Hand-over note after the customer visit

The customer is a toy brand that sells only through its own web shop. It wants a manta-ray-shaped camera boat: a toy that floats, is steered from a phone and shows live pictures from under the surface. It does not dive. They plan 50,000 a year at a landed cost below US$18, to sell at about US$59.

Returns worry them most. Earlier water toys came back leaking, scratched or with a broken propeller.

What they need:

- **Parcel:** at most 210 mm wide, 190 mm long with the tail, and 70 mm high. The boat stays under 125 g, to keep the parcel in its postage band.
- **Picture:** 640 x 480 at 30 frames a second, sharp from 0.3 m outwards when afloat. The view goes from straight ahead to straight down in 4 s or less, on command from the phone.
- **Control:** 2.4 GHz Wi-Fi, usable at 10 m. It must also turn on the spot.
- **Running time:** 15 minutes on a charge.
- **Charging:** their stock USB lead, 5 V, with a 2.5 x 0.7 mm barrel plug.
- **Water:** pools, ponds and the sea. If water gets in, the boat must still float.
- **Safety:** it runs only in water, stops when lifted out, and can't run while charging.
- **Rough handling:** a child may pull with 70 N on the tail, or sideways on the drive, and press on the top with 110 N. Nothing may break off.
- **Putting it down:** on a table or a pool edge, neither the camera nor a propeller may touch the ground.
- **Repair:** the owner can change a damaged propeller at home. The brand's workshop must be able to open the boat and close it again.

Processes and suppliers are open.

---

## What the water and the parcel allow

At 125 g the boat may displace 125 cm³; I budget 104 g. The height limit is 70 mm, and I use 60: 30 above the hull's seam for electronics and aerial, 30 below it for the camera and its protection. The hull is 185 mm across and 140 long, and the tail adds 28.

The hard cases are a leak, 110 N on the top, and 70 N on the tail or a drive.

## Keeping the dry space small

| Question | Chosen | Rejected, and why |
|---|---|---|
| What is sealed | A round capsule inside a flooded, foam-filled hull | Sealing the hull: its curved seam is about 490 mm long. The capsule's O-ring is a plain circle of 193 mm (π x 61.5) |
| How the camera sees | It tilts behind a spherical window | A flat pane in the belly: refraction keeps the view within 49° of vertical (arcsin 1/1.33), so never ahead. A camera tilting outside needs a moving seal |
| Steering | Two propellers, 101 mm apart | One propeller and a rudder: still a second actuator and seal, and no turn on the spot |
| Motors | Brushed, direct drive | Brushless: three-phase drivers that the cost aim can't carry |
| Starting | Two electrodes sense water | A switch: the blades could run in a child's hand |

The capsule is two polycarbonate domes. A 1.5 mm O-ring lies in a 1.15 mm groove, squeezed 23%, and six screws outside it close the joint. Fourteen slots let the hull fill and drain. The two foam floats displace an estimated 52 cm³, which should carry the boat with a flooded capsule.

## A window that bends no sight line

The tilt axis passes through the window's centre, so the lens looks along a radius at every angle. The window has radii of 13 and 11 mm. In water it acts as a diverging lens: 1/(0.585/11 − 0.252/13) puts a distant scene about 30 mm ahead of it. The lens sits 4.5 mm behind the window, so it sees scenes from 0.3 m outwards at about 31 to 35 mm. It is focused at 32 mm and locked.

Two hollow fins on the lower shell hold the window 2.5 mm off a table. A skeg under each drive does the same for the blades, by 8.5 mm.

## Tilting 90° with a 6 mm gearmotor

- **Need:** camera, lamp and cradle weigh about 1.5 g. Even 10 mm off the axis that is 0.15 mN·m, plus the ribbon's stiffness.
- **Supply:** 6 mN·m rated x 32/12 teeth = 16 mN·m, of which I count on 15, at 30° a second.
- **At a stop:** a resistor limits the stall to 21 mN·m, below the gearbox's 25. On the pinion's 3 mm pitch radius that is 7 N, or about 21 MPa in the nylon sector's teeth (7/(2 x 0.5 x 0.33)).
- **Structure:** two steel pins turn in cheeks that hang from the chassis. A rib ties the gearmotor's bed to the cheek beside the pinion.

Gearbox friction holds the angle. The user aims by the picture, so there is no encoder.

## Thrust under the wings

Each 15 mm propeller needs an estimated 0.7 mN·m at 8,000 rpm. The 7 x 16 mm motor stalls at 1.8 mN·m and 0.9 A. On a straight speed line it still turns 17,000 x (1 − 0.7/1.8) = 10,400 rpm at that torque, which leaves room for seal friction and a sagging cell. The driver holds the current to 0.51 A, or 1.0 mN·m. A fouled propeller still heats the winding with 1.1 W (0.51² x 3.7/0.9); how hot that gets in the pod is to be tested.

The motor's own bushes carry the shaft. The pod's cap is pressed on the motor's can, which centres the lip seal on the shaft. One pod mould serves both sides, which helps the cost.

A 70 N sideways pull at the pod's axis acts 11.2 mm below the strut's top: 784 N·mm over 58 mm³ gives 14 MPa in ABS.

## Aiming for fifteen minutes from a 250 mAh cell

Two motors at 0.35 A, the Wi-Fi at about 0.22 A and the lamp make 3.5 W. The cell holds 0.25 x 3.7 = 0.925 Wh, enough for 15.9 minutes at full throttle if all of it were used; the controller switches off at 3.3 V, before that.

The controller reads the water between electrodes under the two pods. When the boat is lifted out it opens the main switch. With the charging plug in, a separate transistor holds that switch off. The socket sits in a hump behind the dome, its mouth 11.7 mm above the seam. The aerial stands up inside the dome, because water blocks 2.4 GHz.

## What each piece is made of

At 50,000 a year, moulds pay for every plastic piece. Draft is mostly 1°, and 0.6° on pins and ribs.

| Pieces | Material | Process | Reason |
|---|---|---|---|
| Upper and lower shell, pods, caps | ABS | Injection moulding | Tough and cheap; shells 1.3 mm thick |
| Chassis, gear cover, hood | ABS | Injection moulding | Dry and lightly loaded |
| Top dome (smoked), camera dome (clear) | PC | Injection moulding, polished moulds | Clear and tough; cheaper than glass |
| Cradle; pinion | PA6; acetal | Injection moulding | This pair runs dry |
| Propellers | PP | Injection moulding | Bends before it chips; two hands |
| Tail | TPU | Injection moulding | Bends when knocked or pulled |
| Floats | Closed-cell foam | Moulded | Fill the hull fore and aft |
| Electrodes | Stainless steel 304, nickel-plated | Cold heading | Takes solder |
| Control board | FR4 | Etched, reflowed | |

Bought: motors, gearmotor, camera, lamp, Wi-Fi module, aerial, cell, charging socket, pivot pins, seals, plugs, 21 stainless tapping screws and, still to be added, the steel fork for the propellers.

## Leads that can't be crossed dangerously

Three leads leave the capsule through silicone grommets, squeezed about 12% in their slots and clamped by the chassis. Each thruster's lead has a double fold beside the capsule, so the camera dome can be held 50 mm up while the grommets are seated in view. All six wire leads plug into the board from above. Only the cell's plug has four ways, so it fits no other socket. The other plugs have two or three ways and are alike within each kind; the thrusters' and the charging lead are too short to reach a wrong socket. The tilt and lamp leads can be swapped with each other; running the tilt before the capsule is closed shows it.

## Closing it, and opening it again

1. Build the thrusters, and the works on the chassis.
2. Screw the pods to the lower shell; lay in floats and tail.
3. Seat the grommets, lower the camera dome, add socket and works, and plug in.
4. Screw down the hood with the cell taped inside, then glue on the aerial.
5. Add O-ring and top dome, and test for leaks.
6. Put on the upper shell, with six screws from below.

The workshop reaches the capsule through those six screws and the dome's six; to lift the hood off, it must also free the glued aerial. The owner pries a propeller off with a fork in the 1 mm gap behind its hub. A steel fork 0.8 mm thick and a spare propeller of each hand are to come in the box, but aren't in the model yet.

## Check against the brief

| Target | Verdict |
|---|---|
| 210 x 190 x 70 mm | Met: 185 x 168 x 60 |
| Under 125 g | Met: 104 g budgeted |
| 640 x 480, 30 frames a second | Met by the bought camera |
| Sharp from 0.3 m | To be tested in a tank |
| Ahead to down in 4 s | Met: 3 s |
| 10 m of Wi-Fi | To be tested |
| Turn on the spot | Met: propellers run in opposite directions |
| 15 minutes | To be tested down to 3.3 V: 15.9 calculated for the whole charge, little margin. If it falls short, the cell must grow or the top speed drop |
| Stock charging lead | Met: the socket is for 5 V and a 2.5 x 0.7 mm plug |
| Pool, pond and sea; floats when leaking | To be tested |
| Runs only in water, never on charge | Provided in the circuit; to be tested. Wet hands on both electrodes can also read below the 200 kΩ that starts it: the controller must tell them from water before release |
| 70 N on the tail | The tail itself holds: it is at least 2 mm thick right to its rounded end, which sees 22 MPa (70/3.14). With a 0.8 mm tip, the last 11 mm would be under 1.6 mm thick and pass 35 MPa. The root and eye see 12 MPa; the boss that holds the eye is to be tested |
| 70 N on a drive | Open for a pull on the propeller: 6.8 mm beyond the motor's bush, it puts about 4,860 MPa in the 1 mm shaft (70 x 6.8/0.098), more than steel bears. Either the blades get a guard, or the customer confirms that the pull is on the pod only. The pod is to be tested; its worst case is a sideways pull at a skeg's tip. The skeg's root is 3 mm thick and sees 25 MPa (70 x 10.6 = 742 N·mm; 742/(20 x 3²/6)); at 2 mm it would see about 56 MPa, more than ABS bears. The pod's wall, down to 1.66 mm ahead of the cap's seat, takes half of that moment on each side of the root, about 40 MPa (371/(20 x 1.66²/6)). That is near ABS's limit at a sharp corner: the wall must be thickened and the corner rounded before the test. The strut sees 14 MPa with the pull on the pod and 33 MPa with it at the skeg's tip (70 x 27.2/58); strut and screws to be tested under both |
| 110 N on top | About 8 MPa on the four ribs under the capsule; to be tested |
| Window and blades off the ground | Met: 2.5 and 8.5 mm |
| No returns for scratches | Not shown: both domes are uncoated; a scratch test must decide on a hard coat |
| Propeller changed at home; boat reopens | Reopening met, by twelve screws. Propeller open until fork and spares are added and a change is tried |
| Below US$18 | Not costed: pieces, assembly and freight must be priced. Direct brushed drive, the shared pod mould and moulded windows serve it |

Trade-offs I accept:

- Looking ahead, the belly hides what lies more than about 7° above level.
- The picture is soft in air.
- Thrust lifts the nose by an estimated 2 to 5°.

design.py (build123d, millimetres) builds the pieces and their assembly, and ends with product, the parts list, where each made piece names the folder of its shop programs. Its other words: bodies: what moves as one, the first standing still; joins: how the copies of a body hold; joints: a tree, each at 0 in the pose drawn; stops: copies that meet at the end of a range; couples: gears, screws, belts and cables; cables: drawn only; order: each copy with the way it comes from, and how far; show: about six seconds of the product at work; in_place: wound, tied or threaded where it sits; yearly: how many are made in a year; spec: the ratings, loads, sizes and flows of such a product; drives: what moves each axis; tools: tool points with their payload; balances: it walks, flies, swims or balances. Part 1 of 2:

FILE: design.py
"""Manta-shaped Wi-Fi camera boat: a dry capsule of two domes in a vented wing shell that is filled with foam."""
import math
from bisect import bisect
from functools import cache

from build123d import *


# Hull and capsule pieces have their origin at the top dome's centre, in the plane of the hull's seam; the nose points to -y.
SEAM_Z = 30  # the seam above the soles of the guards and skegs
DRAFT, PIN_DRAFT = 1, 0.6
SEAT_PLAY = 0.15  # across a moulded seat for a part that is glued or shut in

# Hull
SPAN, NOSE_Y, STERN_Y = 185, -64.5, 75.5
PLAN = [(0, NOSE_Y), (8, -61.5), (20, -47), (40, -19), (60, -0.5), (80, 12.5), (88, 18.3), (91.2, 21.1), (SPAN / 2, 24.2),
        (91, 27), (87, 28.1), (78, 27.8), (58, 27), (40, 31), (22, 48), (8, 70), (0, STERN_Y)]  # half the outline, nose to stern
CROWN = ((0, 13.3), (15, 12), (30, 9.7), (45, 7), (60, 4.9), (75, 3.6), (93, 3.2))  # height of the deck along the span
TIP_ROUND = 7  # the wing closes over this length
RIDGE_H, RIDGE_W = 1.4, 12  # the soft ridge of the foredeck, between the eyes
KEEL = ((0, 12.8), (15, 12.6), (30, 11.4), (45, 8.5), (60, 5.6), (75, 3.6), (93, 2.7))  # depth of the belly along the span
BILGE = (0.04, 0.1)  # the belly's sections are so much fuller than an ellipse, forward and aft
DECK, BELLY = (CROWN, (0, 0)), (KEEL, BILGE)
SECTIONS = 65
WALL, RIM = 1.3, 2.3  # skin, and width of the rim at the seam
SEAM_LEAN = 0.2  # each half is widest this far past the seam, which gives its draft
LIP_INSET, LIP_H, LIP_PLAY = 1.3, 0.6, 0.2  # locating lip of the lower shell
DOME_GAP = 0.4
EYE_AT, EYE_RADII, EYE_TILT = (11.2, -42.5, 6.8), (5.2, 9.8, 3), (13, 17)
HUMP_PLAN = [(7, 30), (7, 40), (6.7, 47), (5, 54), (2.6, 58.8), (0, 61.6)]
HUMP_FOOT, HUMP_TOP, HUMP_FLARE = 5, 11.7, 0.7
SOCKET_Y, SOCKET_HOLE = 53, 4
SOCKET_D, SOCKET_L, SOCKET_PLUG, SOCKET_PIN, SOCKET_TAG = 5, 7, 2.5, 0.7, 1.5  # for a 2.5 x 0.7 barrel plug
TAG_SEAL_L, TAG_PITCH = 2.4, 2  # epoxy over the socket's tags
SOCKET_Z = HUMP_TOP - WALL  # its shoulder
SOCKET_FOOT = SOCKET_Z - SOCKET_L - TAG_SEAL_L
STAND_TOP, STAND_SLOT = 5.2, 3  # the lower shell's stand for the socket, and the slot for its lug and its wires
SOCKET_LUG = (2.8, 1.6, 1.8)
HUMP_CORE_Y, HUMP_CORE_D = 57.8, 1.8
VENT_W = 1.6
VENTS = [*[(x, -28.5, 7) for x in (-8, -4, 0, 4, 8)], *[(x, 43, 12) for x in (-3, 0, 3)],
         *[(s * x, y, length) for s in (-1, 1) for x, y, length in ((58.5, 13, 12), (72, 17.5, 8), (76, 18.8, 7))]]  # x, y, length
GUARD_X, GUARD_SIZE, GUARD_ROUND, GUARD_DRAIN = 18.5, (16, 4.8), 1, 1.5  # a hollow fin each side of the camera's window, outside its field, takes knocks and grit
REST_ANGLES, REST_SIZE = (60, 120, 240, 300), (4.5, 1.2)  # ribs under four of the capsule's lugs

# Tapping screws: shank, pilot hole, clearance hole, boss, head well
M2 = dict(d=2, pilot=1.6, clear=2.2, boss=4, well=4.4)
M2_IN_PC = dict(pilot=1.8, boss=5.2)  # polycarbonate cracks round a tighter hole or in a thinner boss
M17 = dict(d=1.7, pilot=1.35, clear=1.9, boss=3.6, well=3.8)
SHORT, LONG, TIP_SCREW, BOARD_SCREW = 6, 8, 5, 10
TIP_ROOM = 0.6  # under a screw's tip
RIB = 1.1

# Capsule
TOP_R, DOME_WALL = 30, 1.3
CAMERA_R, MOUTH_R, TUB_Z = 22, 20.6, -10.5  # the camera dome's tub, its opening under the chassis, and its underside
WINDOW_R, BOWL_WALL, WINDOW_GAP = 13, 2, 0.6  # the spherical window under the tub, which comes down through the belly
WINDOW_PAST = 6  # degrees that the sphere runs on above its equator, up to where the belly hides the view
DOME_LIFT = 2.5  # guards and skegs keep the window this far off a table
TILT_Z = WINDOW_R + DOME_LIFT - SEAM_Z  # centre of the window, where the tilt axis and the lens's axis cross
JOINT_Z, LEDGE_Z, FLANGE_Z, FLANGE_R = 1.5, 0.4, -1.5, 33
TOP_FLANGE_T = 2
SPIGOT_R, SPIGOT_H = (27.2, 28.3), 1
ORING_BORE, ORING_CORD, GROOVE_W, GROOVE_H = 60, 1.5, 2, 1.15  # 40 Shore A, squeezed 23%
LUG_R, LUG_D, LUGS = 35, 5.4, 6
LUG_FOOT = JOINT_Z + TOP_FLANGE_T - LONG - TIP_ROOM
EAR_X, EAR_W = 41.5, 8  # the hull's screws hold the capsule by two ears
LEDGE_R, PAD_D = 24.6, 5.8  # bosses and wire entries stand on this circle
ENTRY_ANGLES = {"right": 22, "socket": 96, "left": 158}
ENTRY_SIZE, ENTRY_PAD = (5.4, 2.8), (7.6, 6)  # a slot that lets a lead's plug through, and the pad round it
ENTRY_Z = 0.7  # top of the pads
GROMMET_L, GROMMET_HEAD, GROMMET_SQUEEZE, GROMMET_GRIP = ENTRY_Z - FLANGE_Z, (6.6, 4, 0.8), 0.4, 0.1  # squeezed 12% in the slot, and tight on each wire
GROMMET_LIP, WIRE_NOTCH = (6.4, 3.8, 1), (3.5, 0.7)  # the lip snaps out over the pad, and the chassis clamps it by 20% round a notch for the wires
WIRE, THIN_WIRE, COAX, WIRE_APART = 0.7, 0.5, 0.8, 1.2

# Hull screws: x, y, seat of the head, top of the well, foot of the boss, screw, length
TAIL_EYE_Y = 66
END_SCREWS = [(0, y, -2.4, -1.2, -1.2, M2, SHORT) for y in (-54, TAIL_EYE_Y)]
EAR_SCREWS = [(s * EAR_X, 0, -3.2, FLANGE_Z, LEDGE_Z, M2, LONG) for s in (-1, 1)]
WING_SCREWS = [(s * 65, 15, -2.2, -1.1, -1.1, M17, TIP_SCREW) for s in (-1, 1)]
HULL_SCREWS = END_SCREWS + EAR_SCREWS + WING_SCREWS

# Tail
TAIL_L, TAIL_ROOT, TAIL_TIP = 28, 2.8, 2
TAIL_EYE_D, TAIL_EYE_T = 6.8, 2.2

# Floats
FLOAT_PLAY, FLOAT_DRAFT = 0.35, 1.5
FLOAT_X, BOW_FLOAT_Y, STERN_FLOAT_Y = 60, (-49.8, -4.8), (13.2, 61.4)  # the thrusters' leads lie between the two
SHELF_Z = FLANGE_Z - FLOAT_PLAY  # both reach in under the capsule's flange
CHANNEL_W, CHANNEL_Z = 8, -5.2  # for the socket's lead

# Thrusters. A pod has its origin on its axis, at the centre of its round nose.
POD_X, POD_Y, POD_Z, POD_D = 50.5, -4, -14, 10.8
MOTOR_D, MOTOR_L, MOTOR_BACK, MOTOR_NOSE = 7, 16, 7.5, (2.5, 0.5)
MOTOR_FACE = MOTOR_BACK + MOTOR_L
SHAFT_D, SHAFT_L, PROP_BORE = 1, 9, 0.97  # the propeller is pressed on the plain shaft
POD_ROOM_D = 6  # ahead of the motor, for its leads
CAP_SPIGOT_D, CAP_SPIGOT_L, CAP_L, CAP_LAND, CAP_END_D = 8.8, 1.5, 2.5, 0.8, 5.8
CAP_BORE, CAP_SKIRT = 6.96, 1.5  # pressed on the motor's can, so that seal and shaft are concentric
SEAL_D, SEAL_T, SEAL_SEAT, SEAL_SEAT_D = 3.6, 1.2, 2.4, 3.4  # it goes in from the motor's side, up to a shoulder, with grease ahead of it
SHAFT_HOLE = 2  # in that shoulder
SEAL_RING, SEAL_LIP, SEAL_LIP_D = 0.5, 0.2, 0.9  # only the thin lip touches the shaft
STRUT_Y, STRUT_L, STRUT_T, STRUT_TOP = 9.2, 18, 4.8, -2.8
STRUT_WIRE_Y, STRUT_SCREWS_Y = 4.2, (10, 15.2)
POTTING_L = 4  # epoxy round the wires in the strut
SKEG_Y, SKEG_SOLE_Y, SKEG_T, SKEG_CORNER = (2.3, 24), (11, 23.4), 2.65, 1.5  # the skegs keep the blades off the ground; their draft makes the roots 3 thick
ELECTRODE_D, ELECTRODE_L, ELECTRODE_HEAD, ELECTRODE_Z = 1.6, 3.2, (3.2, 0.8), -4.6  # one under each pod's nose
PROP_D, BLADES, BLADE_SIZE, BLADE_T, BLADE_ANGLES = 15, 3, (6.4, 5.4), (1.5, 0.7), (35, 10)  # thickness and angle at the axis and past the tip
HUB_D, HUB_L, SPINNER_L, HUB_GAP = 4.4, 4.6, 1.2, 1  # a fork in the gap pries the propeller off by its hub
PROP_Y = MOTOR_FACE + CAP_SPIGOT_L + CAP_L + HUB_GAP

# Camera tilt
TILT_POSE, TILT_RANGE = 45, 90  # degrees down from straight ahead
MODULE, PINION_TEETH, WHEEL_TEETH, SECTOR_TEETH, SHIFT, BACKLASH = 0.5, 12, 32, 11, 0.3, 0.12
PLATE_T = 1.2
DECK_Z = JOINT_Z + PLATE_T  # top of the chassis
CENTRES, MESH_ANGLE = MODULE * (PINION_TEETH + WHEEL_TEETH) / 2, 80  # the gearmotor lies in the tub, this steeply above the tilt axis
GEARMOTOR_Y = -CENTRES * math.cos(math.radians(MESH_ANGLE))
GEARMOTOR_Z = TILT_Z + CENTRES * math.sin(math.radians(MESH_ANGLE))
GEARMOTOR_X, GEARMOTOR_D, GEARMOTOR_L, GEARBOX_L = 3.2, 6, 21, 9
BED_X = (-12, GEARMOTOR_X + 0.3)
OUTPUT_D, OUTPUT_FLAT, OUTPUT_L = 2, 1.5, 5
KEY_W, KEY_H, KEY_L, KEY_BACK = 1.2, 0.8, 3, 1  # the lug under the gearbox, which takes its torque and locates it
PINION_X, PINION_W, SECTOR_X, SECTOR_W, SECTOR_WEB = 4.1, 3.7, 4.4, 2, 0.2
SECTOR_ANGLE = 180 - MESH_ANGLE - TILT_RANGE / 2
AXLE_D, PIVOT_D, PIVOT_L, PIVOT_X, PIVOT_PLAY = 3.4, 1.5, 4, 6, 0.2  # two pins, free in the cheeks
KNURL_D, KNURL_L, KNURL_RIDGES = 1.65, 2.2, 8  # only their knurled ends bite into the cradle
CHEEK_X, CHEEK_T, CHEEK_R, CHEEK_ROOT, SIDE_PLAY = 8.7, 1.2, 2.2, 10, 0.15
BACK_T, CAMERA_W, CAMERA_T, LENS_D, CAMERA_L, HOLDER_L = 1.4, 8, 4, 7, 6.5, 4.5
# Afloat, the window puts the image of a scene 0.3 m or more away 30 to 35 mm ahead of the lens.
# The lens is focused there, through a test window in water, and its thread is locked.
FOCUS = 32
LAMP_DROP, LAMP_D, LAMP_COLLAR_R, LAMP_COLLAR_L = 7.2, 3.8, 2.9, 2.2
FLAG_H = 9  # the cradle's back runs out to the left cheek, and meets the stop there at both ends
RIBBON_T, RIBBON_GAP, LEAD_SLOT = 0.3, 6.6, 1.2
SLEEVE_SIZE, SLEEVE_WALL, SLEEVE_L, SLEEVE_DROP = (2.2, 1.1), 0.25, 3.5, 4.5
SLEEVE_Y = BACK_T + SLEEVE_SIZE[1] / 2
HOLDER_W = CAMERA_W + 0.2 + 2 * RIB

# Chassis and gear cover
CHASSIS_R, WELL_X, CABLE_WAY = 27, -19.8, (-7, 7, 3.4, 12)  # the well reaches past the gearmotor's leads
TAB_W = 5.4
STOP_W, STOP_T = 2.5, 1.4
TIE_H = 3.5  # the rib behind the pinion, which ties the gearmotor's bed to the right cheek
POSTS = [(-15, 7), (15, 7), (0, -16.2)]
COVER_X, COVER_Y, COVER_ARM, COVER_NOSE = 14.2, (-18.4, -6, 2.2), 3, 6
SADDLES_X = (-10, 1.5)

# Boards and cell
BOARD_Z, BOARD_T = 7.5, 1
BOARD_PLAN = [(-11.6, -18.5), (14, -18.5), (17.4, -15), (17.4, 16.6), (14.3, 19.7), (-14.5, 19.7), (-17.6, 16.6), (-17.6, 4.2), (-13.6, 4.2), (-13.6, -16.5)]
# Keyed 1.2 mm sockets (Pico-EZmate) on top of the board, whose plugs are pressed in from above: x, y, heading of the lead, ways
# Only the cell's has four ways, one of them empty, so that its plug fits no other socket.
SOCKETS = {"cell": (4, 16.3, -90, 4), "socket": (-2.6, 16.3, 90, 2), "left": (-14.2, 13.2, 180, 3), "right": (14, 13.2, 0, 3),
           "tilt": (-6.5, -10, 180, 2), "lamp": (-10.3, 0.6, 180, 2)}
JACK_Y, JACK_H, JACK_SIDE, JACK_WALL, JACK_FLOOR = (-2.5, 2), 1.5, 1.5, 0.45, 0.3
PLUG_KEY, PLUG_TIGHT, PLUG_WIRE_Z = 0.8, 0.02, 0.95
HEADER_AT, HEADER_PINS, HEADER_PITCH, HEADER_H, HEADER_HOLE = (-8.6, 14.4), 4, 2.54, 2.5, 1  # 2.54 mm pin header
WIFI_AT, WIFI_SIZE = (-2, 13), (20, 14, 0.8)
WIFI_Z = BOARD_Z - HEADER_H - WIFI_SIZE[2]
WIFI_PINS, WIFI_PADS, WIFI_PIN_D = [(-5.5, 18.5), (6.5, 18.5)], [(-11, 13.6), (7, 13.6)], 1.2  # its seat on the chassis
RIBBON_SOCKET = (9, 3, 1)
CELL_W, CELL_L, CELL_T, CELL_BOARD, TAPE_SIZE = 20, 31.5, 5, 3.5, (16, 22, 1)  # size 502030
# The aerial, a quarter wave at 2.4 GHz, stands up beside the hood and follows the dome
AERIAL_Y, AERIAL_D, AERIAL_L, AERIAL_SUNK = -4.8, 1, 31, 0.2
AERIAL_R, AERIAL_KNEE_R, AERIAL_KNEE, AERIAL_FOOT = 26.5, 4, 30, 8
AERIAL_X = -(AERIAL_R - AERIAL_KNEE_R) * math.cos(math.radians(AERIAL_KNEE)) - AERIAL_KNEE_R

# Hood over the electrics: a cell bay between two drums
HOOD_T, HOOD_R, HOOD_TOP = 1.1, 27.8, 18.8
BAY_SIZE, BAY_CORNER = (23.4, 35.4), 2
BULGE_Y, BULGE_R = 15, 6
HIGH_DRUM, LOW_DRUM = (0, 19.4, 25.5, 17.7), (-17, 3, 22, 15.3)  # from x, to x, radius, flat top
LOW_DRUM_BACK = 4
HOOD_SLOT_AT, HOOD_SLOT = (13.6, 4.5), (15, 1.8)
GUSSET_X, GUSSET_TOP = 23.5, 9
WIRE_ARCH_Z, SIDE_ARCH_Z, SIDE_ARCH_Y = 12.3, 10.8, (9.6, 15.8)
MAST_T, MAST_TOP = 1.2, 11  # the rib that the aerial is glued to
CELL_Z = HOOD_TOP - HOOD_T - TAPE_SIZE[2] - CELL_T

LOW = (Align.CENTER, Align.CENTER, Align.MIN)
HIGH = (Align.CENTER, Align.CENTER, Align.MAX)


def polar(r, degrees):
    return r * math.cos(math.radians(degrees)), r * math.sin(math.radians(degrees))


def peg(x, y, z0, z1, d, draft=0):
    """A round boss or hole, d across at z0, that narrows by its draft toward z1."""
    at, h = Plane((x, y, z0), z_dir=(0, 0, z1 - z0)), abs(z1 - z0)
    return Solid.make_cone(d / 2, d / 2 - h * math.tan(math.radians(draft)), h, at) if draft else Solid.make_cylinder(d / 2, h, at)


def block(x0, x1, y0, y1, z0, z1, draft=0):
    """A rib or pocket, of these sizes at z0, that narrows by its draft toward z1."""
    lean = abs(z1 - z0) * math.tan(math.radians(draft))
    ends = [Wire.make_polygon([(x0 + k, y0 + k, z), (x1 - k, y0 + k, z), (x1 - k, y1 - k, z), (x0 + k, y1 - k, z)]) for k, z in ((0, z0), (lean, z1))]
    return Solid.make_loft(ends, ruled=True)


def roller(x0, x1, y, z, d):
    """A cylinder along x."""
    return Solid.make_cylinder(d / 2, x1 - x0, Plane((x0, y, z), z_dir=(1, 0, 0), x_dir=(0, 0, -1)))


def sampled(edge):
    return [(edge.position_at(k / 800, PositionMode.PARAMETER), edge.tangent_at(k / 800, PositionMode.PARAMETER)) for k in range(801)]


def read_off(curve, x):
    """The y of a curve of points with rising x."""
    k = min(max(bisect(curve, (x,)), 1), len(curve) - 1)
    (x0, y0), (x1, y1) = curve[k - 1], curve[k]
    return y0 + (y1 - y0) * (x - x0) / (x1 - x0)


@cache
def plan_curve():
    return sampled(Edge.make_spline([Vector(*p) for p in PLAN], [Vector(1, 0), Vector(-1, 0)], scale=False))


@cache
def span_curve(heights):
    both = [Vector(-x, z) for x, z in heights[:0:-1]] + [Vector(*p) for p in heights]
    return [(p.X, p.Y) for p, _ in sampled(Edge.make_spline(both))]


def half_outline(inset):
    return [(p.X - inset * t.Y, p.Y + inset * t.X) for p, t in plan_curve()]


def outline(inset):
    """The hull's plan as a face, that far inside the seam."""
    half = half_outline(inset)[::5]
    return Face(Wire([Edge.make_spline([Vector(*p) for p in half + [(-x, y) for x, y in half[-2:0:-1]]], periodic=True)]))


@cache
def edges_of(inset):
    """The leading and the trailing edge, each from the centre line to the tip."""
    half = half_outline(inset)
    tip = half.index(max(half))
    return half[:tip + 1], half[:tip - 1:-1]


@cache
def wing(inset, thinner, above, below, level, start=0):
    """The hull from tip to tip, lofted through ovals that lie fore and aft and are widest at level. above and below: DECK or BELLY.
    inset and thinner take off the plan and the height. The ovals start on the trailing edge (0) or the leading edge (180)."""
    reach, sections = edges_of(inset)[0][-1][0], []
    turns = [math.radians(start + a) for a in range(0, 361, 20)]
    for k in range(SECTIONS):
        x = reach * math.sin(math.radians(88 * (2 * k / (SECTIONS - 1) - 1)))
        front, back = (read_off(edge, abs(x)) for edge in edges_of(inset))
        closing = math.sqrt(1 - max(1 - (reach - abs(x)) / (TIP_ROUND - inset), 0) ** 2)
        rises = [(read_off(span_curve(heights), x) - thinner + abs(level)) * closing for heights, _ in (above, below)]
        points = []
        for t in turns:
            under = math.sin(t) < 0
            fore, aft = (below if under else above)[1]
            full = 1 + (fore + (aft - fore) * (1 + math.cos(t)) / 2) * math.sin(2 * t) ** 2
            ridge = RIDGE_H * math.exp(-(x / RIDGE_W) ** 2) * math.sin(2 * t) ** 2 * (above == DECK and not under and math.cos(t) < 0)
            points.append(Vector(x, (front + back) / 2 + (back - front) / 2 * full * math.cos(t), level + rises[under] * full * math.sin(t) + ridge))
        sections.append(Wire([Edge.make_spline(points, [Vector(0, 0, math.cos(turns[0]) * sum(rises) / 2)] * 2, parameters=turns, scale=False)]))
    return Solid.make_loft(sections)


def deck(depth):
    """The upper shell's skin (0), the middle of its wall (0.5) or its room (1)."""
    return wing(depth * RIM, depth * WALL, DECK, DECK, -SEAM_LEAN)


def belly(depth):
    """The same for the lower shell, whose room runs up past the lip."""
    return wing(depth * RIM, depth * WALL, BELLY, BELLY, SEAM_LEAN + LIP_H * (depth == 1))


def eyes(sunk):
    lens = Solid.make_sphere(1, Plane((0, 0, 0), x_dir=(0, 0, -1), z_dir=(0, 1, 0))).transform_geometry(
        Matrix([[EYE_RADII[0], 0, 0, 0], [0, EYE_RADII[1], 0, 0], [0, 0, EYE_RADII[2], 0], [0, 0, 0, 1]]))
    x, y, z = EYE_AT
    return [Location((s * x, y, z - sunk), (EYE_TILT[0], s * EYE_TILT[1], 0)) * lens for s in (-1, 1)]


def hump():
    """The flat-topped shield behind the dome."""
    levels = []
    for z, flare in ((HUMP_FOOT, HUMP_FLARE), (HUMP_TOP, 0)):
        side = [Vector(x * (1 + flare / HUMP_PLAN[0][0]), y + flare * (1 - x / HUMP_PLAN[0][0]), z) for x, y in HUMP_PLAN]
        points = side + [Vector(-p.X, p.Y, z) for p in side[-2::-1]]
        levels.append(Wire([Edge.make_spline(points, parameters=list(range(len(points)))), Edge.make_line(points[-1], points[0])]))
    return Solid.make_loft(levels, ruled=True)


def dome_opening():
    return Solid.make_sphere(TOP_R + DOME_GAP)


def tail_notch():
    return Solid.make_cylinder(TAIL_ROOT / 2, 12, Plane((0, STERN_Y - 5, 0), x_dir=(1, 0, 0), z_dir=(0, 1, 0)))


def socket_bore(more=0):
    return [peg(0, SOCKET_Y, SOCKET_Z + more, 0, SOCKET_D + SEAT_PLAY + 2 * more, -PIN_DRAFT), peg(0, HUMP_CORE_Y, SOCKET_Z + more, 0, HUMP_CORE_D + more, -DRAFT)]


def make_upper_shell():
    bosses = [peg(x, y, foot, CROWN[0][1], screw["boss"], -PIN_DRAFT) for x, y, _, _, foot, screw, _ in HULL_SCREWS]
    cores = [peg(x, y, foot, CROWN[0][1], screw["pilot"] - 0.1, PIN_DRAFT) for x, y, _, _, foot, screw, _ in HULL_SCREWS]
    mouth = STAND_TOP + 0.5
    with BuildPart() as shell:
        add([deck(0), hump(), *eyes(0)])
        split(bisect_by=Plane.XY, keep=Keep.TOP)
        add([deck(1), *eyes(WALL)], mode=Mode.SUBTRACT)
        extrude(outline(LIP_INSET - LIP_PLAY), LIP_H + LIP_PLAY, both=True, mode=Mode.SUBTRACT)  # rebate for the lip
        add(deck(0.5).intersect(Compound(bosses)))
        add(peg(0, SOCKET_Y, mouth, HUMP_TOP - WALL / 2, SOCKET_D + 2 * RIB + 0.2, -DRAFT))  # the socket's sleeve
        add([peg(x, y, foot, seat + length + TIP_ROOM, screw["pilot"] + 0.05, PIN_DRAFT) for x, y, seat, _, foot, screw, length in HULL_SCREWS], mode=Mode.SUBTRACT)
        add(deck(1).intersect(Compound(cores)), mode=Mode.SUBTRACT)  # the pilot holes run on to the wall, so that the deck doesn't sink
        add([*socket_bore(), peg(0, SOCKET_Y, 0, HUMP_TOP + 1, SOCKET_HOLE)], mode=Mode.SUBTRACT)
        add(peg(0, SOCKET_Y, mouth, mouth + 1, SOCKET_D + 1, 30), mode=Mode.SUBTRACT)  # lead-in
        add([dome_opening(), tail_notch()], mode=Mode.SUBTRACT)
    return shell.part


def oval(x, y, z0, z1, size, draft=0, turn=90):
    """A boss or slot with round ends, of this length and width at z0, that narrows by its draft toward z1. It lies fore and aft unless it is turned."""
    with BuildPart(mode=Mode.PRIVATE) as body:
        with BuildSketch(Plane.XY.offset(z0)):
            with Locations((x, y)):
                SlotOverall(*size, rotation=turn)
        extrude(amount=z1 - z0, taper=draft)
    return body.part.solid()


def strut(x, y, z0, z1, more):
    """The section of a pod's strut, grown by more at z1, where it is narrowest."""
    return oval(x, y, z1, z0, (STRUT_L + 2 * more, STRUT_T + 2 * more), -DRAFT)


def belly_pockets(more=0):
    """What is sunk in from below: screw wells and sockets for the struts."""
    return [*[peg(x, y, seat + more, -SEAM_Z / 2, screw["well"] + 2 * more, -PIN_DRAFT) for x, y, seat, _, _, screw, _ in HULL_SCREWS],
            *[strut(s * POD_X, POD_Y + STRUT_Y, -SEAM_Z / 2, STRUT_TOP + more, 0.1 + more) for s in (-1, 1)]]


def socket_stand():
    """Two cheeks that carry the charging socket, with its wires between them."""
    post = peg(0, SOCKET_Y, STAND_TOP, -SEAM_Z / 2, SOCKET_D + 2 * RIB + 0.2, -PIN_DRAFT)
    return post.cut(peg(0, SOCKET_Y, SOCKET_FOOT, STAND_TOP, SOCKET_D + SEAT_PLAY, -DRAFT),
                    block(-STAND_SLOT / 2, STAND_SLOT / 2, SOCKET_Y - SOCKET_D, SOCKET_Y + SOCKET_D, STAND_TOP, -SEAM_Z / 2, PIN_DRAFT))


def guards(inset=0):
    """The two fins beside the window, or a body that far inside each."""
    fins = [oval(s * GUARD_X, 0, inset - SEAM_Z, TUB_Z / 2, [size - 2 * inset for size in GUARD_SIZE], -DRAFT) for s in (-1, 1)]
    return fins if inset else [fin.fillet(GUARD_ROUND, fin.faces().sort_by(Axis.Z)[0].edges()) for fin in fins]


def make_lower_shell():
    rest_l, rest_t = REST_SIZE
    mounts = [*[peg(x, y, top, -SEAM_Z / 2, screw["well"] + 2 * RIB, -DRAFT) for x, y, _, top, _, screw, _ in HULL_SCREWS],
              *[strut(s * POD_X, POD_Y + STRUT_Y, -SEAM_Z / 2, STRUT_TOP + PLATE_T, 0.1 + RIB) for s in (-1, 1)],
              *[Rot(0, 0, a) * block(LUG_R - rest_l / 2, LUG_R + rest_l / 2, -rest_t / 2, rest_t / 2, LUG_FOOT, -SEAM_Z / 2, -PIN_DRAFT) for a in REST_ANGLES]]
    pockets, stand = belly_pockets(), socket_stand() & belly(0.5)
    with BuildPart() as shell:
        add([belly(0), *guards()])
        split(bisect_by=Plane.XY, keep=Keep.BOTTOM)
        extrude(outline(LIP_INSET), LIP_H, dir=(0, 0, 1))
        add(belly(1).cut(*mounts), mode=Mode.SUBTRACT)
        add(stand)
        add([*pockets, *guards(WALL)], mode=Mode.SUBTRACT)
        add([peg(s * GUARD_X, 0, WALL - SEAM_Z, -SEAM_Z, GUARD_DRAIN) for s in (-1, 1)], mode=Mode.SUBTRACT)
        add([peg(x, y, seat, top, screw["clear"]) for x, y, seat, top, _, screw, _ in HULL_SCREWS], mode=Mode.SUBTRACT)
        with BuildSketch():
            Circle(WINDOW_R + WINDOW_GAP)
            for x, y, length in VENTS:
                with Locations((x, y)):
                    SlotOverall(length, VENT_W, rotation=90)
            for s in (-1, 1):
                with Locations((s * POD_X, POD_Y + STRUT_WIRE_Y)):
                    SlotOverall(*(size + SEAT_PLAY for size in GROMMET_HEAD[:2]), rotation=90)
                with Locations([(s * POD_X, POD_Y + y) for y in STRUT_SCREWS_Y]):
                    Circle(M2["clear"] / 2)
        extrude(amount=-SEAM_Z / 2, mode=Mode.SUBTRACT)
        add(tail_notch(), mode=Mode.SUBTRACT)
    return shell.part


def lug_places():
    return [polar(LUG_R, 360 * k / LUGS) for k in range(LUGS)]


def make_top_dome():
    with BuildPart() as dome:
        Sphere(TOP_R)
        split(bisect_by=Plane.XY.offset(JOINT_Z), keep=Keep.TOP)
        with BuildSketch(Plane.XY.offset(JOINT_Z)) as flange:
            Circle(FLANGE_R)
            with PolarLocations((LUG_R + TOP_R) / 2, LUGS):
                SlotCenterToCenter(LUG_R - TOP_R, LUG_D)
            fillet([v for v in flange.vertices() if abs(math.hypot(v.X, v.Y) - FLANGE_R) < 0.01 and abs(v.Y) > 0.01], 1)
            with Locations(lug_places()):
                Circle(M2["clear"] / 2, mode=Mode.SUBTRACT)
        extrude(amount=TOP_FLANGE_T)
        Sphere(TOP_R - DOME_WALL, mode=Mode.SUBTRACT)
    return dome.part


def bowl(inset):
    """The window and the tub above it, or a body that far inside their wall."""
    r, floor, lean = WINDOW_R - inset, TUB_Z + inset, math.tan(math.radians(DRAFT))
    brim, rise = polar(r, WINDOW_PAST)
    mouth = CAMERA_R + 0.2 - (CAMERA_R + 0.2 - MOUTH_R) * inset / BOWL_WALL
    with BuildPart(mode=Mode.PRIVATE) as body:
        with BuildSketch(Plane.XZ) as half:
            with BuildLine():
                CenterArc((0, TILT_Z), r, -90, 90 + WINDOW_PAST)
                Polyline((brim, TILT_Z + rise), (brim + lean * (floor - TILT_Z), floor), (CAMERA_R - inset, floor), (mouth, JOINT_Z), (0, JOINT_Z), (0, TILT_Z - r))
            make_face()
            for x, radius in ((brim, 1 + inset), (CAMERA_R - inset, 1 + BOWL_WALL - inset)):
                fillet(half.vertices().sort_by_distance((x, floor, 0))[0], radius)
        revolve(axis=Axis.Z)
    return body.part.solid()


def make_camera_dome():
    groove = (ORING_BORE + ORING_CORD) / 2
    hood_tip = DECK_Z + PLATE_T - LONG - TIP_ROOM
    outside, room = bowl(0), bowl(BOWL_WALL)
    with BuildPart() as dome:
        with BuildSketch(Plane.XZ):  # flange
            Polygon((0, FLANGE_Z), (FLANGE_R, FLANGE_Z), (FLANGE_R, JOINT_Z), (SPIGOT_R[1], JOINT_Z), (SPIGOT_R[1], JOINT_Z + SPIGOT_H - 0.3),
                    (SPIGOT_R[1] - 0.3, JOINT_Z + SPIGOT_H), (SPIGOT_R[0], JOINT_Z + SPIGOT_H), (SPIGOT_R[0], LEDGE_Z),
                    (CAMERA_R + 0.3, LEDGE_Z), (CAMERA_R + 0.3, JOINT_Z), (0, JOINT_Z), align=None)
        revolve(axis=Axis.Z)
        add(outside)
        with BuildSketch(Plane.XY.offset(FLANGE_Z)):  # lugs, and pads for the hood's screws
            with PolarLocations(LUG_R - 1, LUGS):
                SlotCenterToCenter(2, LUG_D)
            with PolarLocations(LEDGE_R, 2):
                Circle(PAD_D / 2)
        extrude(amount=JOINT_Z - FLANGE_Z)
        with BuildSketch(Plane.XY.offset(FLANGE_Z)):  # pads for the wire entries
            for a in ENTRY_ANGLES.values():
                with Locations(polar(LEDGE_R, a)):
                    Rectangle(*ENTRY_PAD, rotation=a + 90)
        extrude(amount=ENTRY_Z - FLANGE_Z)
        with BuildSketch(Plane.XY.offset(FLANGE_Z)):  # ears
            with PolarLocations((EAR_X + FLANGE_R) / 2, 2):
                SlotCenterToCenter(EAR_X - FLANGE_R, EAR_W)
        extrude(amount=LEDGE_Z - FLANGE_Z)
        add([peg(x, y, FLANGE_Z, LUG_FOOT, M2_IN_PC["boss"], DRAFT) for x, y in lug_places()])
        with BuildSketch(Plane.XY.offset(FLANGE_Z)):  # blind bosses for the hood's screws, run into the wall
            with PolarLocations(LEDGE_R - 1.5, 2):
                SlotCenterToCenter(3, M2_IN_PC["boss"])
        extrude(amount=hood_tip - DOME_WALL - FLANGE_Z, taper=DRAFT)
        add(room, mode=Mode.SUBTRACT)
        with BuildSketch(Plane.XZ):  # the O-ring's groove
            with Locations((groove, JOINT_Z - GROOVE_H / 2)):
                Rectangle(GROOVE_W, GROOVE_H)
        revolve(axis=Axis.Z, mode=Mode.SUBTRACT)
        add([peg(x, y, JOINT_Z, LUG_FOOT, M2_IN_PC["pilot"], PIN_DRAFT) for x, y in lug_places()], mode=Mode.SUBTRACT)
        add([peg(s * LEDGE_R, 0, JOINT_Z, hood_tip, M2_IN_PC["pilot"], PIN_DRAFT) for s in (-1, 1)], mode=Mode.SUBTRACT)
        add([peg(s * EAR_X, 0, FLANGE_Z, JOINT_Z, M2["clear"]) for s in (-1, 1)], mode=Mode.SUBTRACT)
        add([oval(*polar(LEDGE_R, a), ENTRY_Z, FLANGE_Z, ENTRY_SIZE, PIN_DRAFT, a + 90) for a in ENTRY_ANGLES.values()], mode=Mode.SUBTRACT)
    return dome.part


def cheek(side):
    """A tapering plate that hangs from the chassis into the window, and carries one pivot."""
    x0, x1 = sorted((side * CHEEK_X, side * (CHEEK_X + CHEEK_T)))
    with BuildPart(mode=Mode.PRIVATE) as plate:
        with BuildSketch(Plane.YZ.offset(side * CHEEK_X)) as shape:
            Polygon((-CHEEK_R, TILT_Z - CHEEK_R), (CHEEK_R, TILT_Z - CHEEK_R), (CHEEK_ROOT / 2, JOINT_Z), (-CHEEK_ROOT / 2, JOINT_Z), align=None)
            fillet(shape.vertices().group_by(Axis.Y)[0], CHEEK_R - 0.2)
        extrude(amount=2 * CHEEK_T, both=True)
        add(block(x0, x1, -CHEEK_ROOT, CHEEK_ROOT, TILT_Z - CHEEK_R, JOINT_Z, -PIN_DRAFT), mode=Mode.INTERSECT)
    return plate.part.solid()


def pivot_holes():
    return [roller(*sorted((s * (CHEEK_X - 0.5), s * (CHEEK_X + CHEEK_T + 0.5))), 0, TILT_Z, PIVOT_D + PIVOT_PLAY) for s in (-1, 1)]


def gearmotor_bed(x0, x1, more=0):
    """The round-bottomed well that the gearmotor is laid into, or a body that much larger."""
    r, lean = (GEARMOTOR_D + SEAT_PLAY) / 2 + more, (DECK_Z - GEARMOTOR_Z) * math.tan(math.radians(PIN_DRAFT))
    with BuildPart(mode=Mode.PRIVATE) as bed:
        with BuildSketch(Plane.YZ.offset(x0)):
            with BuildLine():
                CenterArc((GEARMOTOR_Y, GEARMOTOR_Z), r, 180, 180)
                Polyline((GEARMOTOR_Y + r, GEARMOTOR_Z), (GEARMOTOR_Y + r + lean, DECK_Z), (GEARMOTOR_Y - r - lean, DECK_Z), (GEARMOTOR_Y - r, GEARMOTOR_Z))
            make_face()
        extrude(amount=x1 - x0, dir=(1, 0, 0))
    return bed.part.solid()


def lug_slot():
    """Through the bed's floor."""
    front, half = GEARMOTOR_X - KEY_BACK + SEAT_PLAY / 2, (KEY_W + SEAT_PLAY) / 2
    return block(front - KEY_L - SEAT_PLAY, front, GEARMOTOR_Y - half, GEARMOTOR_Y + half, GEARMOTOR_Z - GEARMOTOR_D / 2 - 2 * RIB, GEARMOTOR_Z, -PIN_DRAFT)


def make_chassis():
    screw_tip = BOARD_Z + BOARD_T - BOARD_SCREW - TIP_ROOM
    pinion_r = MODULE * (PINION_TEETH / 2 + SHIFT + 1) + 0.4
    notch_w, notch_past = WIRE_NOTCH
    hanging = [gearmotor_bed(*BED_X, RIB), cheek(-1), cheek(1)]
    well = gearmotor_bed(WELL_X, BED_X[1])
    with BuildPart() as chassis:
        with BuildSketch(Plane.XY.offset(JOINT_Z)):
            Circle(CHASSIS_R)
            with Locations((-LEDGE_R, 0), (LEDGE_R, 0)):
                Circle(M2["clear"] / 2, mode=Mode.SUBTRACT)
            for a in ENTRY_ANGLES.values():
                with Locations(polar(LEDGE_R - notch_past, a)):
                    Rectangle(CHASSIS_R - MOUTH_R, notch_w, rotation=a, align=(Align.MIN, Align.CENTER), mode=Mode.SUBTRACT)
        extrude(amount=PLATE_T)
        add(hanging)
        add(block(BED_X[1] - RIB, CHEEK_X + 0.5, GEARMOTOR_Y + pinion_r, CABLE_WAY[2], JOINT_Z, JOINT_Z - TIE_H, PIN_DRAFT))  # tie: it takes the gears' thrust at a stop
        add([peg(x, y, JOINT_Z, screw_tip - RIB, M17["boss"], DRAFT) for x, y in POSTS])
        add([peg(*polar(MOUTH_R - 1.1, a), JOINT_Z, JOINT_Z - 1.5, 2, 10) for a in (60, 120, 245, 295)])  # pilots in the camera dome
        add(block(-CHEEK_X - 0.5, STOP_W - CHEEK_X, BACK_T + 0.03, BACK_T + STOP_T, TILT_Z + BACK_T, JOINT_Z, -PIN_DRAFT))  # stop: its front looking ahead, its foot looking down
        add([peg(x, y, DECK_Z, WIFI_Z, WIFI_PIN_D + 1, DRAFT) for x, y in WIFI_PINS + WIFI_PADS])  # the Wi-Fi module's seat
        add([peg(x, y, WIFI_Z, WIFI_Z + WIFI_SIZE[2] + 0.5, WIFI_PIN_D, 2 * DRAFT) for x, y in WIFI_PINS])
        add([well, lug_slot(), *pivot_holes()], mode=Mode.SUBTRACT)
        add(block(BED_X[1], CHEEK_X - 0.2, GEARMOTOR_Y - pinion_r, GEARMOTOR_Y + pinion_r, JOINT_Z, DECK_Z), mode=Mode.SUBTRACT)  # the pinion's way in
        add(block(*CABLE_WAY, JOINT_Z, DECK_Z), mode=Mode.SUBTRACT)  # for the ribbon and the lamp's wires
        add([peg(x, y, DECK_Z, screw_tip, M17["pilot"] + 0.05, PIN_DRAFT) for x, y in POSTS], mode=Mode.SUBTRACT)
    return chassis.part


def make_gear_cover():
    (front, shoulder, bar), back, half = COVER_Y, POSTS[0][1], GEARMOTOR_D / 2 - 0.1
    side = [(COVER_NOSE / 2, front), (COVER_X, shoulder), (COVER_X, back), (COVER_X - COVER_ARM, back), (COVER_X - COVER_ARM, bar)]
    with BuildPart() as cover:
        with BuildSketch(Plane.XY.offset(DECK_Z)):
            Polygon(*side, *[(-x, y) for x, y in side[::-1]], align=None)
            with Locations(POSTS[:2]):
                Circle(M17["boss"] / 2 + 0.4)
        extrude(amount=PLATE_T)
        add([peg(x, y, DECK_Z + PLATE_T, BOARD_Z, M17["boss"] + 0.5, DRAFT) for x, y in POSTS])
        add([block(x - RIB / 2, x + RIB / 2, GEARMOTOR_Y - half, GEARMOTOR_Y + half, DECK_Z, GEARMOTOR_Z + 0.75 * half, PIN_DRAFT) for x in SADDLES_X])  # they hold the gearmotor down
        add(roller(*BED_X, GEARMOTOR_Y, GEARMOTOR_Z, GEARMOTOR_D + SEAT_PLAY), mode=Mode.SUBTRACT)
        add([peg(x, y, BOARD_Z, DECK_Z, M17["clear"] + 0.1, PIN_DRAFT) for x, y in POSTS], mode=Mode.SUBTRACT)
    return cover.part


def toothed(teeth, shift, count, middle):
    """The face of an involute wheel, or of a sector of count teeth about the angle middle."""
    pitch, pressure = MODULE * teeth / 2, math.radians(20)
    base, root, tip = pitch * math.cos(pressure), pitch + MODULE * (shift - 1.25), pitch + MODULE * (shift + 1)
    involute = lambda a: math.tan(a) - a
    thick = MODULE * (math.pi / 2 + 2 * shift * math.tan(pressure)) - BACKLASH / 2
    half = lambda r: math.degrees(thick / (2 * pitch) + involute(pressure) - involute(math.acos(min(base / r, 1))))
    radii, step = [root + (tip - root) * k / 5 for k in range(6)], 360 / teeth
    edges = []
    for k in range(count):
        a = middle + (k - (count - 1) / 2) * step
        up, down = ([Vector(*polar(r, a + s * half(r))) for r in radii[::-s]] for s in (-1, 1))
        edges += [Edge.make_line(polar(root, a - step / 2), up[0]), Edge.make_spline(up), Edge.make_line(up[-1], down[0]),
                  Edge.make_spline(down), Edge.make_line(down[-1], polar(root, a + step / 2))]
    if count < teeth:
        edges += [Edge.make_line(edges[-1] @ 1, (0, 0)), Edge.make_line((0, 0), edges[0] @ 0)]
    return Face(Wire(edges))


def sector_web():
    """The sector's inner face within the teeth's roots, drafted both ways from the axle."""
    r, spread = MODULE * (WHEEL_TEETH / 2 - SHIFT - 1.5), 180 * (SECTOR_TEETH - 0.5) / WHEEL_TEETH
    rim = Edge.make_circle(r, start_angle=SECTOR_ANGLE - spread, end_angle=SECTOR_ANGLE + spread)
    fan = Plane.YZ.offset(SECTOR_X) * Face(Wire([rim, Edge.make_line(rim @ 1, (0, 0)), Edge.make_line((0, 0), rim @ 0)]))
    reach = SECTOR_WEB / math.tan(math.radians(DRAFT))
    roof = Face(Wire.make_polygon([(SECTOR_X - SECTOR_WEB, 0, -1), (SECTOR_X, reach, -1), (SECTOR_X, -reach, -1)]))
    return Solid.extrude(fan, (-1, 0, 0)) & Solid.extrude(roof, (0, 0, r + 2))


def pin_holes():
    return [roller(*sorted((s * PIVOT_X, s * CHEEK_X)), 0, 0, PIVOT_D) for s in (-1, 1)]


def make_cradle():
    """Origin at the window's centre, on the camera's back; the camera looks along -y, on a radius of the window at every tilt."""
    end = CHEEK_X - SIDE_PLAY
    with BuildPart() as cradle:
        extrude(Plane.YZ.offset(SECTOR_X) * toothed(WHEEL_TEETH, -SHIFT, SECTOR_TEETH, SECTOR_ANGLE), SECTOR_W, dir=(1, 0, 0))
        add(sector_web())
        add([roller(*sorted((s * CAMERA_W / 2, s * end)), 0, 0, AXLE_D) for s in (-1, 1)])
        with BuildSketch(Plane.XZ):  # back
            RectangleRounded(HOLDER_W + 0.1, HOLDER_W + 0.1, 1)
            Rectangle(end, FLAG_H, align=(Align.MAX, Align.CENTER))
            with Locations((0, -LAMP_DROP)):
                Circle(LAMP_COLLAR_R)
        extrude(amount=-BACK_T)
        with BuildSketch(Plane.XZ):
            RectangleRounded(HOLDER_W + 0.1, HOLDER_W + 0.1, 1)
        extrude(amount=HOLDER_L, taper=PIN_DRAFT)
        add(Rot(90, 0, 0) * peg(0, -LAMP_DROP, 0, LAMP_COLLAR_L, 2 * LAMP_COLLAR_R, PIN_DRAFT))
        with BuildSketch(Plane.XZ):
            Rectangle(CAMERA_W + SEAT_PLAY, CAMERA_W + SEAT_PLAY)
            with Locations((0, -LAMP_DROP)):
                Circle((LAMP_D + SEAT_PLAY) / 2)
        extrude(amount=HOLDER_L, taper=-PIN_DRAFT, mode=Mode.SUBTRACT)
        with BuildSketch(Plane.XZ.offset(-BACK_T)):  # the ribbon leaves the camera's edge through this gap, and turns aft over the back
            with Locations((0, (CAMERA_W + SEAT_PLAY) / 2)):
                Rectangle(RIBBON_GAP, 2 * RIB, align=(Align.CENTER, Align.MIN))
        extrude(amount=BACK_T + HOLDER_L, taper=-PIN_DRAFT, mode=Mode.SUBTRACT)
        with BuildSketch(Plane.XZ):  # way for the lamp's leads
            with Locations((0, -LAMP_DROP)):
                SlotOverall(LAMP_D - 0.3, LEAD_SLOT)
        extrude(amount=-BACK_T, mode=Mode.SUBTRACT)
        add(pin_holes(), mode=Mode.SUBTRACT)
    return cradle.part

def make_pinion():
    with BuildPart() as pinion:
        extrude(toothed(PINION_TEETH, SHIFT, PINION_TEETH, 0), PINION_W, dir=(0, 0, 1))
        with BuildSketch():  # D bore, tight on the gearmotor's shaft
            Circle(OUTPUT_D / 2 - 0.02)
            with Locations((0, OUTPUT_FLAT - OUTPUT_D / 2)):
                Rectangle(OUTPUT_D, OUTPUT_D, align=(Align.CENTER, Align.MIN), mode=Mode.SUBTRACT)
        extrude(amount=PINION_W, mode=Mode.SUBTRACT)
        Cone(OUTPUT_D / 2 + 0.3, OUTPUT_D / 2 - 0.6, 0.9, align=LOW, mode=Mode.SUBTRACT)  # lead-in
    return pinion.part


def hood_body(inset):
    """The hood's outside (0), or a body that far inside it."""
    foot = DECK_Z - bool(inset)
    with BuildPart(mode=Mode.PRIVATE) as body:
        with BuildSketch(Plane.XY.offset(HOOD_TOP - inset)):
            RectangleRounded(BAY_SIZE[0] - 2 * inset, BAY_SIZE[1] - 2 * inset, BAY_CORNER - inset)
        extrude(amount=foot - HOOD_TOP + inset, taper=-DRAFT)
        add(peg(0, BULGE_Y, HOOD_TOP - inset, foot, 2 * (BULGE_R - inset), -DRAFT))
        for (x0, x1, r, top), back in ((HIGH_DRUM, HOOD_R), (LOW_DRUM, LOW_DRUM_BACK)):
            add(block(x0 + inset, x1 - inset, -HOOD_R, back - inset, foot, top - inset, DRAFT) & roller(-HOOD_R, HOOD_R, 0, 0, 2 * (r - inset)))
        Sphere(HOOD_R - inset, rotation=(0, 0, 135), mode=Mode.INTERSECT)
    return body.part.solid()


def wire_arches():
    """Openings in the hood's skirt for the wires from the entries."""
    return [block(-HOOD_R - 2, HOOD_T + 0.8, LOW_DRUM_BACK - 2.2, HOOD_R + 2, DECK_Z - 1, WIRE_ARCH_Z, 3),
            block(HIGH_DRUM[1] - 4, HOOD_R, *SIDE_ARCH_Y, DECK_Z - 1, SIDE_ARCH_Z, 3)]


def make_hood():
    outside, room = hood_body(0), hood_body(HOOD_T)
    mast = AERIAL_Y - AERIAL_D / 2 + AERIAL_SUNK
    with BuildPart() as hood:
        add(outside)
        with BuildSketch(Plane.XY.offset(DECK_Z)):  # tabs for the screws
            SlotCenterToCenter(2 * LEDGE_R, TAB_W - 0.6)
            with Locations((-LEDGE_R, 0), (LEDGE_R, 0)):
                Circle(M2["clear"] / 2, mode=Mode.SUBTRACT)
        extrude(amount=PLATE_T)
        add([block(HIGH_DRUM[1] - 1, GUSSET_X, y - 0.6, y + 0.6, DECK_Z, GUSSET_TOP, DRAFT) for y in (-TAB_W / 2 - 0.1, TAB_W / 2 + 0.1)])
        add(block(AERIAL_X - AERIAL_D, LOW_DRUM[0] + 1, mast - MAST_T, mast, MAST_TOP, DECK_Z, -PIN_DRAFT))
        add(room, mode=Mode.SUBTRACT)
        add(wire_arches(), mode=Mode.SUBTRACT)
        with BuildSketch(Plane.XY.offset(HOOD_TOP)):
            with Locations(HOOD_SLOT_AT):
                SlotOverall(*HOOD_SLOT, rotation=90)
        extrude(amount=-3, mode=Mode.SUBTRACT)
        add(peg(AERIAL_X, AERIAL_Y, MAST_TOP + 1, DECK_Z, AERIAL_D + 0.15, PIN_DRAFT), mode=Mode.SUBTRACT)  # bed for the aerial
    return hood.part


def header_pins():
    return [(HEADER_AT[0], HEADER_AT[1] + (k - (HEADER_PINS - 1) / 2) * HEADER_PITCH) for k in range(HEADER_PINS)]


def make_control_board():
    with BuildPart() as board:
        with BuildSketch():
            Polygon(*BOARD_PLAN, align=None)
            for places, d in ((POSTS, M17["clear"]), (header_pins(), HEADER_HOLE)):
                with Locations(places):
                    Circle(d / 2, mode=Mode.SUBTRACT)
        extrude(amount=BOARD_T)
    return board.part


def pod_bore():
    """Room for the leads, the motor's seat and the cap's seat."""
    seat, mouth = (MOTOR_D + SEAT_PLAY) / 2, (CAP_SPIGOT_D + SEAT_PLAY) / 2
    lean, step = math.tan(math.radians(PIN_DRAFT)), MOTOR_FACE - CAP_SKIRT - SEAT_PLAY
    with BuildPart(mode=Mode.PRIVATE) as bore:
        with BuildSketch():
            with BuildLine():
                CenterArc((0, 0), POD_ROOM_D / 2, -90, 90)
                Polyline((POD_ROOM_D / 2, 0), (POD_ROOM_D / 2 + 2 * lean * MOTOR_BACK, MOTOR_BACK), (seat, MOTOR_BACK), (seat + lean * MOTOR_L, step),
                         (mouth, step), (mouth, MOTOR_FACE + CAP_SPIGOT_L), (0, MOTOR_FACE + CAP_SPIGOT_L), (0, -POD_ROOM_D / 2))
            make_face()
        revolve(axis=Axis.Y)
    return bore.part.solid()


def skeg():
    """A raked fin under the pod, down past the propeller's circle."""
    sole = -SEAM_Z - POD_Z
    with BuildPart(mode=Mode.PRIVATE) as fin:
        with BuildSketch(Plane.YZ) as side:
            Polygon((SKEG_Y[0], -POD_ROOM_D / 2), (SKEG_SOLE_Y[0], sole), (SKEG_SOLE_Y[1], sole), (SKEG_Y[1], -POD_ROOM_D / 2), align=None)
            fillet(side.vertices().group_by(Axis.Y)[0], SKEG_CORNER)
        extrude(amount=SKEG_T, both=True)
        add(block(-SKEG_T / 2, SKEG_T / 2, 0, 2 * MOTOR_FACE, sole, 0, -DRAFT), mode=Mode.INTERSECT)
        chamfer([e for e in fin.edges().group_by(Axis.Z)[0] if e.length > SKEG_T + 1], 0.3)
    return fin.part.solid()


def make_pod():
    top, end = STRUT_TOP - POD_Z, MOTOR_FACE + CAP_SPIGOT_L
    leg, fin, bore = strut(0, STRUT_Y, 1, top, 0), skeg(), pod_bore()
    with BuildPart() as pod:
        with BuildSketch():
            with BuildLine():
                CenterArc((0, 0), POD_D / 2, -90, 90)
                Polyline((POD_D / 2, 0), (POD_D / 2, end), (0, end), (0, -POD_D / 2))
            make_face()
        revolve(axis=Axis.Y)
        add([leg, fin])
        chamfer(pod.faces().sort_by(Axis.Z)[-1].edges(), 0.3)
        add(bore, mode=Mode.SUBTRACT)
        add(oval(0, STRUT_WIRE_Y, top, 0, ENTRY_SIZE, PIN_DRAFT), mode=Mode.SUBTRACT)
        add([peg(0, y, top, POD_D / 2, M2["pilot"] + 0.05, PIN_DRAFT) for y in STRUT_SCREWS_Y], mode=Mode.SUBTRACT)
        add([peg(0, 0, ELECTRODE_Z, -POD_D, ELECTRODE_HEAD[0] + 0.4), peg(0, 0, ELECTRODE_Z, 0, ELECTRODE_D + SEAT_PLAY)], mode=Mode.SUBTRACT)
    return pod.part


def make_pod_cap():
    """Origin on the motor's face, along z. The seal is shut in between the cap's shoulder and the motor."""
    end, seat, bore, spigot = CAP_SPIGOT_L + CAP_L, SEAL_SEAT_D / 2, CAP_BORE / 2, CAP_SPIGOT_D / 2
    with BuildPart() as cap:
        with BuildSketch(Plane.XZ):
            with BuildLine():
                Polyline((CAP_END_D / 2, end), (SHAFT_HOLE / 2, end), (SHAFT_HOLE / 2, SEAL_SEAT), (seat, SEAL_SEAT), (seat, 0.5), (seat + 0.3, 0), (bore, 0),
                         (bore, 0.3 - CAP_SKIRT), (bore + 0.1, -CAP_SKIRT), (spigot - 0.1, -CAP_SKIRT), (spigot, 0.3 - CAP_SKIRT), (spigot, CAP_SPIGOT_L),
                         (POD_D / 2, CAP_SPIGOT_L), (POD_D / 2, CAP_SPIGOT_L + CAP_LAND))
                RadiusArc((POD_D / 2, CAP_SPIGOT_L + CAP_LAND), (CAP_END_D / 2, end), -POD_D / 2)
            make_face()
        revolve(axis=Axis.Z)
    return cap.part


def blade(hand, below, above, more=0):
    """A twisted blade along x that thins toward its tip, between two levels about its middle surface, which are counted in thicknesses."""
    ends = []
    for x, angle, thick in zip((0, PROP_D / 2 + 1), BLADE_ANGLES, BLADE_T):
        rise, t = hand * BLADE_SIZE[1] * math.tan(math.radians(angle)), thick / math.cos(math.radians(angle))
        ends.append(Wire.make_polygon([(x, s * BLADE_SIZE[1], HUB_L / 2 + s * rise + z * t) for s, z in ((-1, below), (1, below), (1, above), (-1, above))]))
    plan = Edge.make_ellipse(BLADE_SIZE[0] / 2 + more, BLADE_SIZE[1] / 2 + more, Plane(((PROP_D - BLADE_SIZE[0]) / 2, 0, -PROP_D)))
    return Solid.make_loft(ends, ruled=True) & Solid.extrude(Face(Wire([plan])), (0, 0, 2 * PROP_D))


def propeller(hand):
    floor = SHAFT_L + MOTOR_FACE - PROP_Y
    with BuildPart() as prop:
        with BuildSketch(Plane.XZ):
            with BuildLine():
                Polyline((0, HUB_L + SPINNER_L), (0, floor), (PROP_BORE / 2, floor), (PROP_BORE / 2, 0.3), (SHAFT_D / 2 + 0.2, 0), (HUB_D / 2 + 0.08, 0), (HUB_D / 2, HUB_L))
                TangentArc((0, HUB_L + SPINNER_L), (HUB_D / 2, HUB_L), tangent=(1, 0))
            make_face()
        revolve(axis=Axis.Z)
        with PolarLocations(0, BLADES, 180):
            add(blade(hand, -0.5, 0.5))
    return prop.part


def make_right_propeller():
    return propeller(1)


def make_left_propeller():
    return propeller(-1)


def make_tail():
    """Origin in the eye that the stern screw's boss passes through."""
    root = STERN_Y - TAIL_EYE_Y
    with BuildPart() as tail:
        with BuildSketch():
            with BuildLine():
                Polyline((0, root + TAIL_L), (0, 0), (TAIL_ROOT / 2, 0), (TAIL_ROOT / 2, root), (TAIL_TIP / 2, root + TAIL_L - TAIL_TIP / 2))
                CenterArc((0, root + TAIL_L - TAIL_TIP / 2), TAIL_TIP / 2, 0, 90)
            make_face()
        revolve(axis=Axis.Y)
        Box(TAIL_EYE_D, TAIL_EYE_D + 1, TAIL_ROOT + 1, mode=Mode.SUBTRACT)
        with BuildSketch():
            Circle(TAIL_EYE_D / 2)
            Rectangle(TAIL_ROOT, TAIL_EYE_D / 2 + 0.8, align=(Align.CENTER, Align.MIN))
            Circle(M2["boss"] / 2 + 0.05, mode=Mode.SUBTRACT)
        extrude(amount=TAIL_EYE_T / 2, both=True)
    return tail.part


def float_recess():
    """Room for the capsule's flange, which comes down on the floats."""
    return peg(0, 0, SHELF_Z, CROWN[0][1], 2 * (FLANGE_R + FLOAT_PLAY + 0.1), -FLOAT_DRAFT)


def float_channel():
    """Room for the charging socket's grommet and lead."""
    x, _ = polar(LEDGE_R, ENTRY_ANGLES["socket"])
    return block(x - CHANNEL_W / 2, x + CHANNEL_W / 2, 0, FLANGE_R - 2, CHANNEL_Z, CROWN[0][1], -FLOAT_DRAFT).fuse(
        block(x - STAND_SLOT / 2, STAND_SLOT / 2 + 0.5, 0, SOCKET_Y, CHANNEL_Z, CROWN[0][1], -FLOAT_DRAFT))


def foam_float(y0, y1, start):
    """The hull's room between these limits, clear of the capsule, the struts and the socket. Its sides are drafted both ways from the seam."""
    room, tops = wing(RIM + 2 * FLOAT_PLAY, WALL + FLOAT_PLAY, DECK, BELLY, 0, start), (-CROWN[0][1], CROWN[0][1])
    holes = [(0, 0, 2 * CAMERA_R), (0, SOCKET_Y, SOCKET_D + 2 * RIB), *[(*polar(LUG_R, a), LUG_D) for a in REST_ANGLES]]
    mount = [size + 2 * RIB + 4 * FLOAT_PLAY for size in (STRUT_L, STRUT_T)]
    with BuildPart() as foam:
        add([block(-FLOAT_X, FLOAT_X, y0, y1, 0, top, FLOAT_DRAFT) for top in tops])
        add(room, mode=Mode.INTERSECT)
        add([peg(x, y, 0, top, d + 4 * FLOAT_PLAY, -FLOAT_DRAFT) for x, y, d in holes for top in tops], mode=Mode.SUBTRACT)
        add([oval(s * POD_X, POD_Y + STRUT_Y, 0, top, mount, -FLOAT_DRAFT) for s in (-1, 1) for top in tops], mode=Mode.SUBTRACT)
        add([float_recess(), float_channel()], mode=Mode.SUBTRACT)
    return foam.part


def make_bow_float():
    return foam_float(*BOW_FLOAT_Y, 0)


def make_stern_float():
    return foam_float(*STERN_FLOAT_Y, 180)


def make_electrode():
    with BuildPart() as pin:
        Cylinder(ELECTRODE_HEAD[0] / 2, ELECTRODE_HEAD[1], align=HIGH)
        fillet(pin.edges().sort_by(Axis.Z)[0], 0.3)
        Cylinder(ELECTRODE_D / 2, ELECTRODE_L, align=LOW)
        chamfer(pin.edges().sort_by(Axis.Z)[-1], 0.2)
    return pin.part


# Bought parts, drawn to their outside sizes


def make_motor_can():
    with BuildPart() as can:
        Cylinder(MOTOR_D / 2, MOTOR_L, align=HIGH)
        fillet(can.edges().group_by(Axis.Z)[-1], 0.4)
        Cylinder(MOTOR_NOSE[0] / 2, MOTOR_NOSE[1], align=LOW)
        with Locations((0, 0, MOTOR_NOSE[1])):
            Hole(SHAFT_D / 2 + 0.03, MOTOR_L - 1.5)
    return can.part


def make_motor_shaft():
    with BuildPart() as shaft:
        with Locations((0, 0, SHAFT_L)):
            Cylinder(SHAFT_D / 2, SHAFT_L + MOTOR_L - 3, align=HIGH)
        chamfer(shaft.edges().group_by(Axis.Z)[-1], 0.1)
    return shaft.part


def make_shaft_seal():
    """The lip leans toward the water, whose pressure shuts it."""
    ring, lip = SEAL_D / 2 - SEAL_RING, SEAL_LIP_D / 2
    with BuildPart() as seal:
        with BuildSketch(Plane.XZ):
            Polygon((SEAL_D / 2, 0), (SEAL_D / 2, SEAL_T), (ring, SEAL_T), (ring, SEAL_LIP), (ring - SEAL_LIP, SEAL_LIP), (lip + SEAL_LIP, SEAL_T - SEAL_LIP),
                    (lip + SEAL_LIP, SEAL_T), (lip, SEAL_T), (lip, SEAL_T - SEAL_LIP), (ring - 1.5 * SEAL_LIP, 0), align=None)
        revolve(axis=Axis.Z)
    return seal.part


def make_gearmotor_case():
    with BuildPart() as case:
        Cylinder(GEARMOTOR_D / 2, GEARMOTOR_L, align=HIGH)
        chamfer(case.edges().filter_by(GeomType.CIRCLE), 0.2)
        with Locations((0, 0, -GEARBOX_L)):  # seam between gearbox and motor
            Torus(GEARMOTOR_D / 2, 0.15, mode=Mode.SUBTRACT)
        with Locations((GEARMOTOR_D / 2, 0, -KEY_BACK)):
            Box(2 * KEY_H, KEY_W, KEY_L, align=HIGH)
        Cylinder(OUTPUT_D / 2 + 0.03, GEARBOX_L / 2, align=HIGH, mode=Mode.SUBTRACT)
    return case.part


def make_gearmotor_shaft():
    with BuildPart() as shaft:
        with Locations((0, 0, OUTPUT_L)):
            Cylinder(OUTPUT_D / 2, OUTPUT_L + GEARBOX_L / 2 - 0.1, align=HIGH)
        chamfer(shaft.edges().group_by(Axis.Z)[-1], 0.2)
        with Locations((0, OUTPUT_FLAT - OUTPUT_D / 2, 0.8)):
            Box(OUTPUT_D, OUTPUT_D, OUTPUT_L, align=(Align.CENTER, Align.MIN, Align.MIN), mode=Mode.SUBTRACT)
    return shaft.part
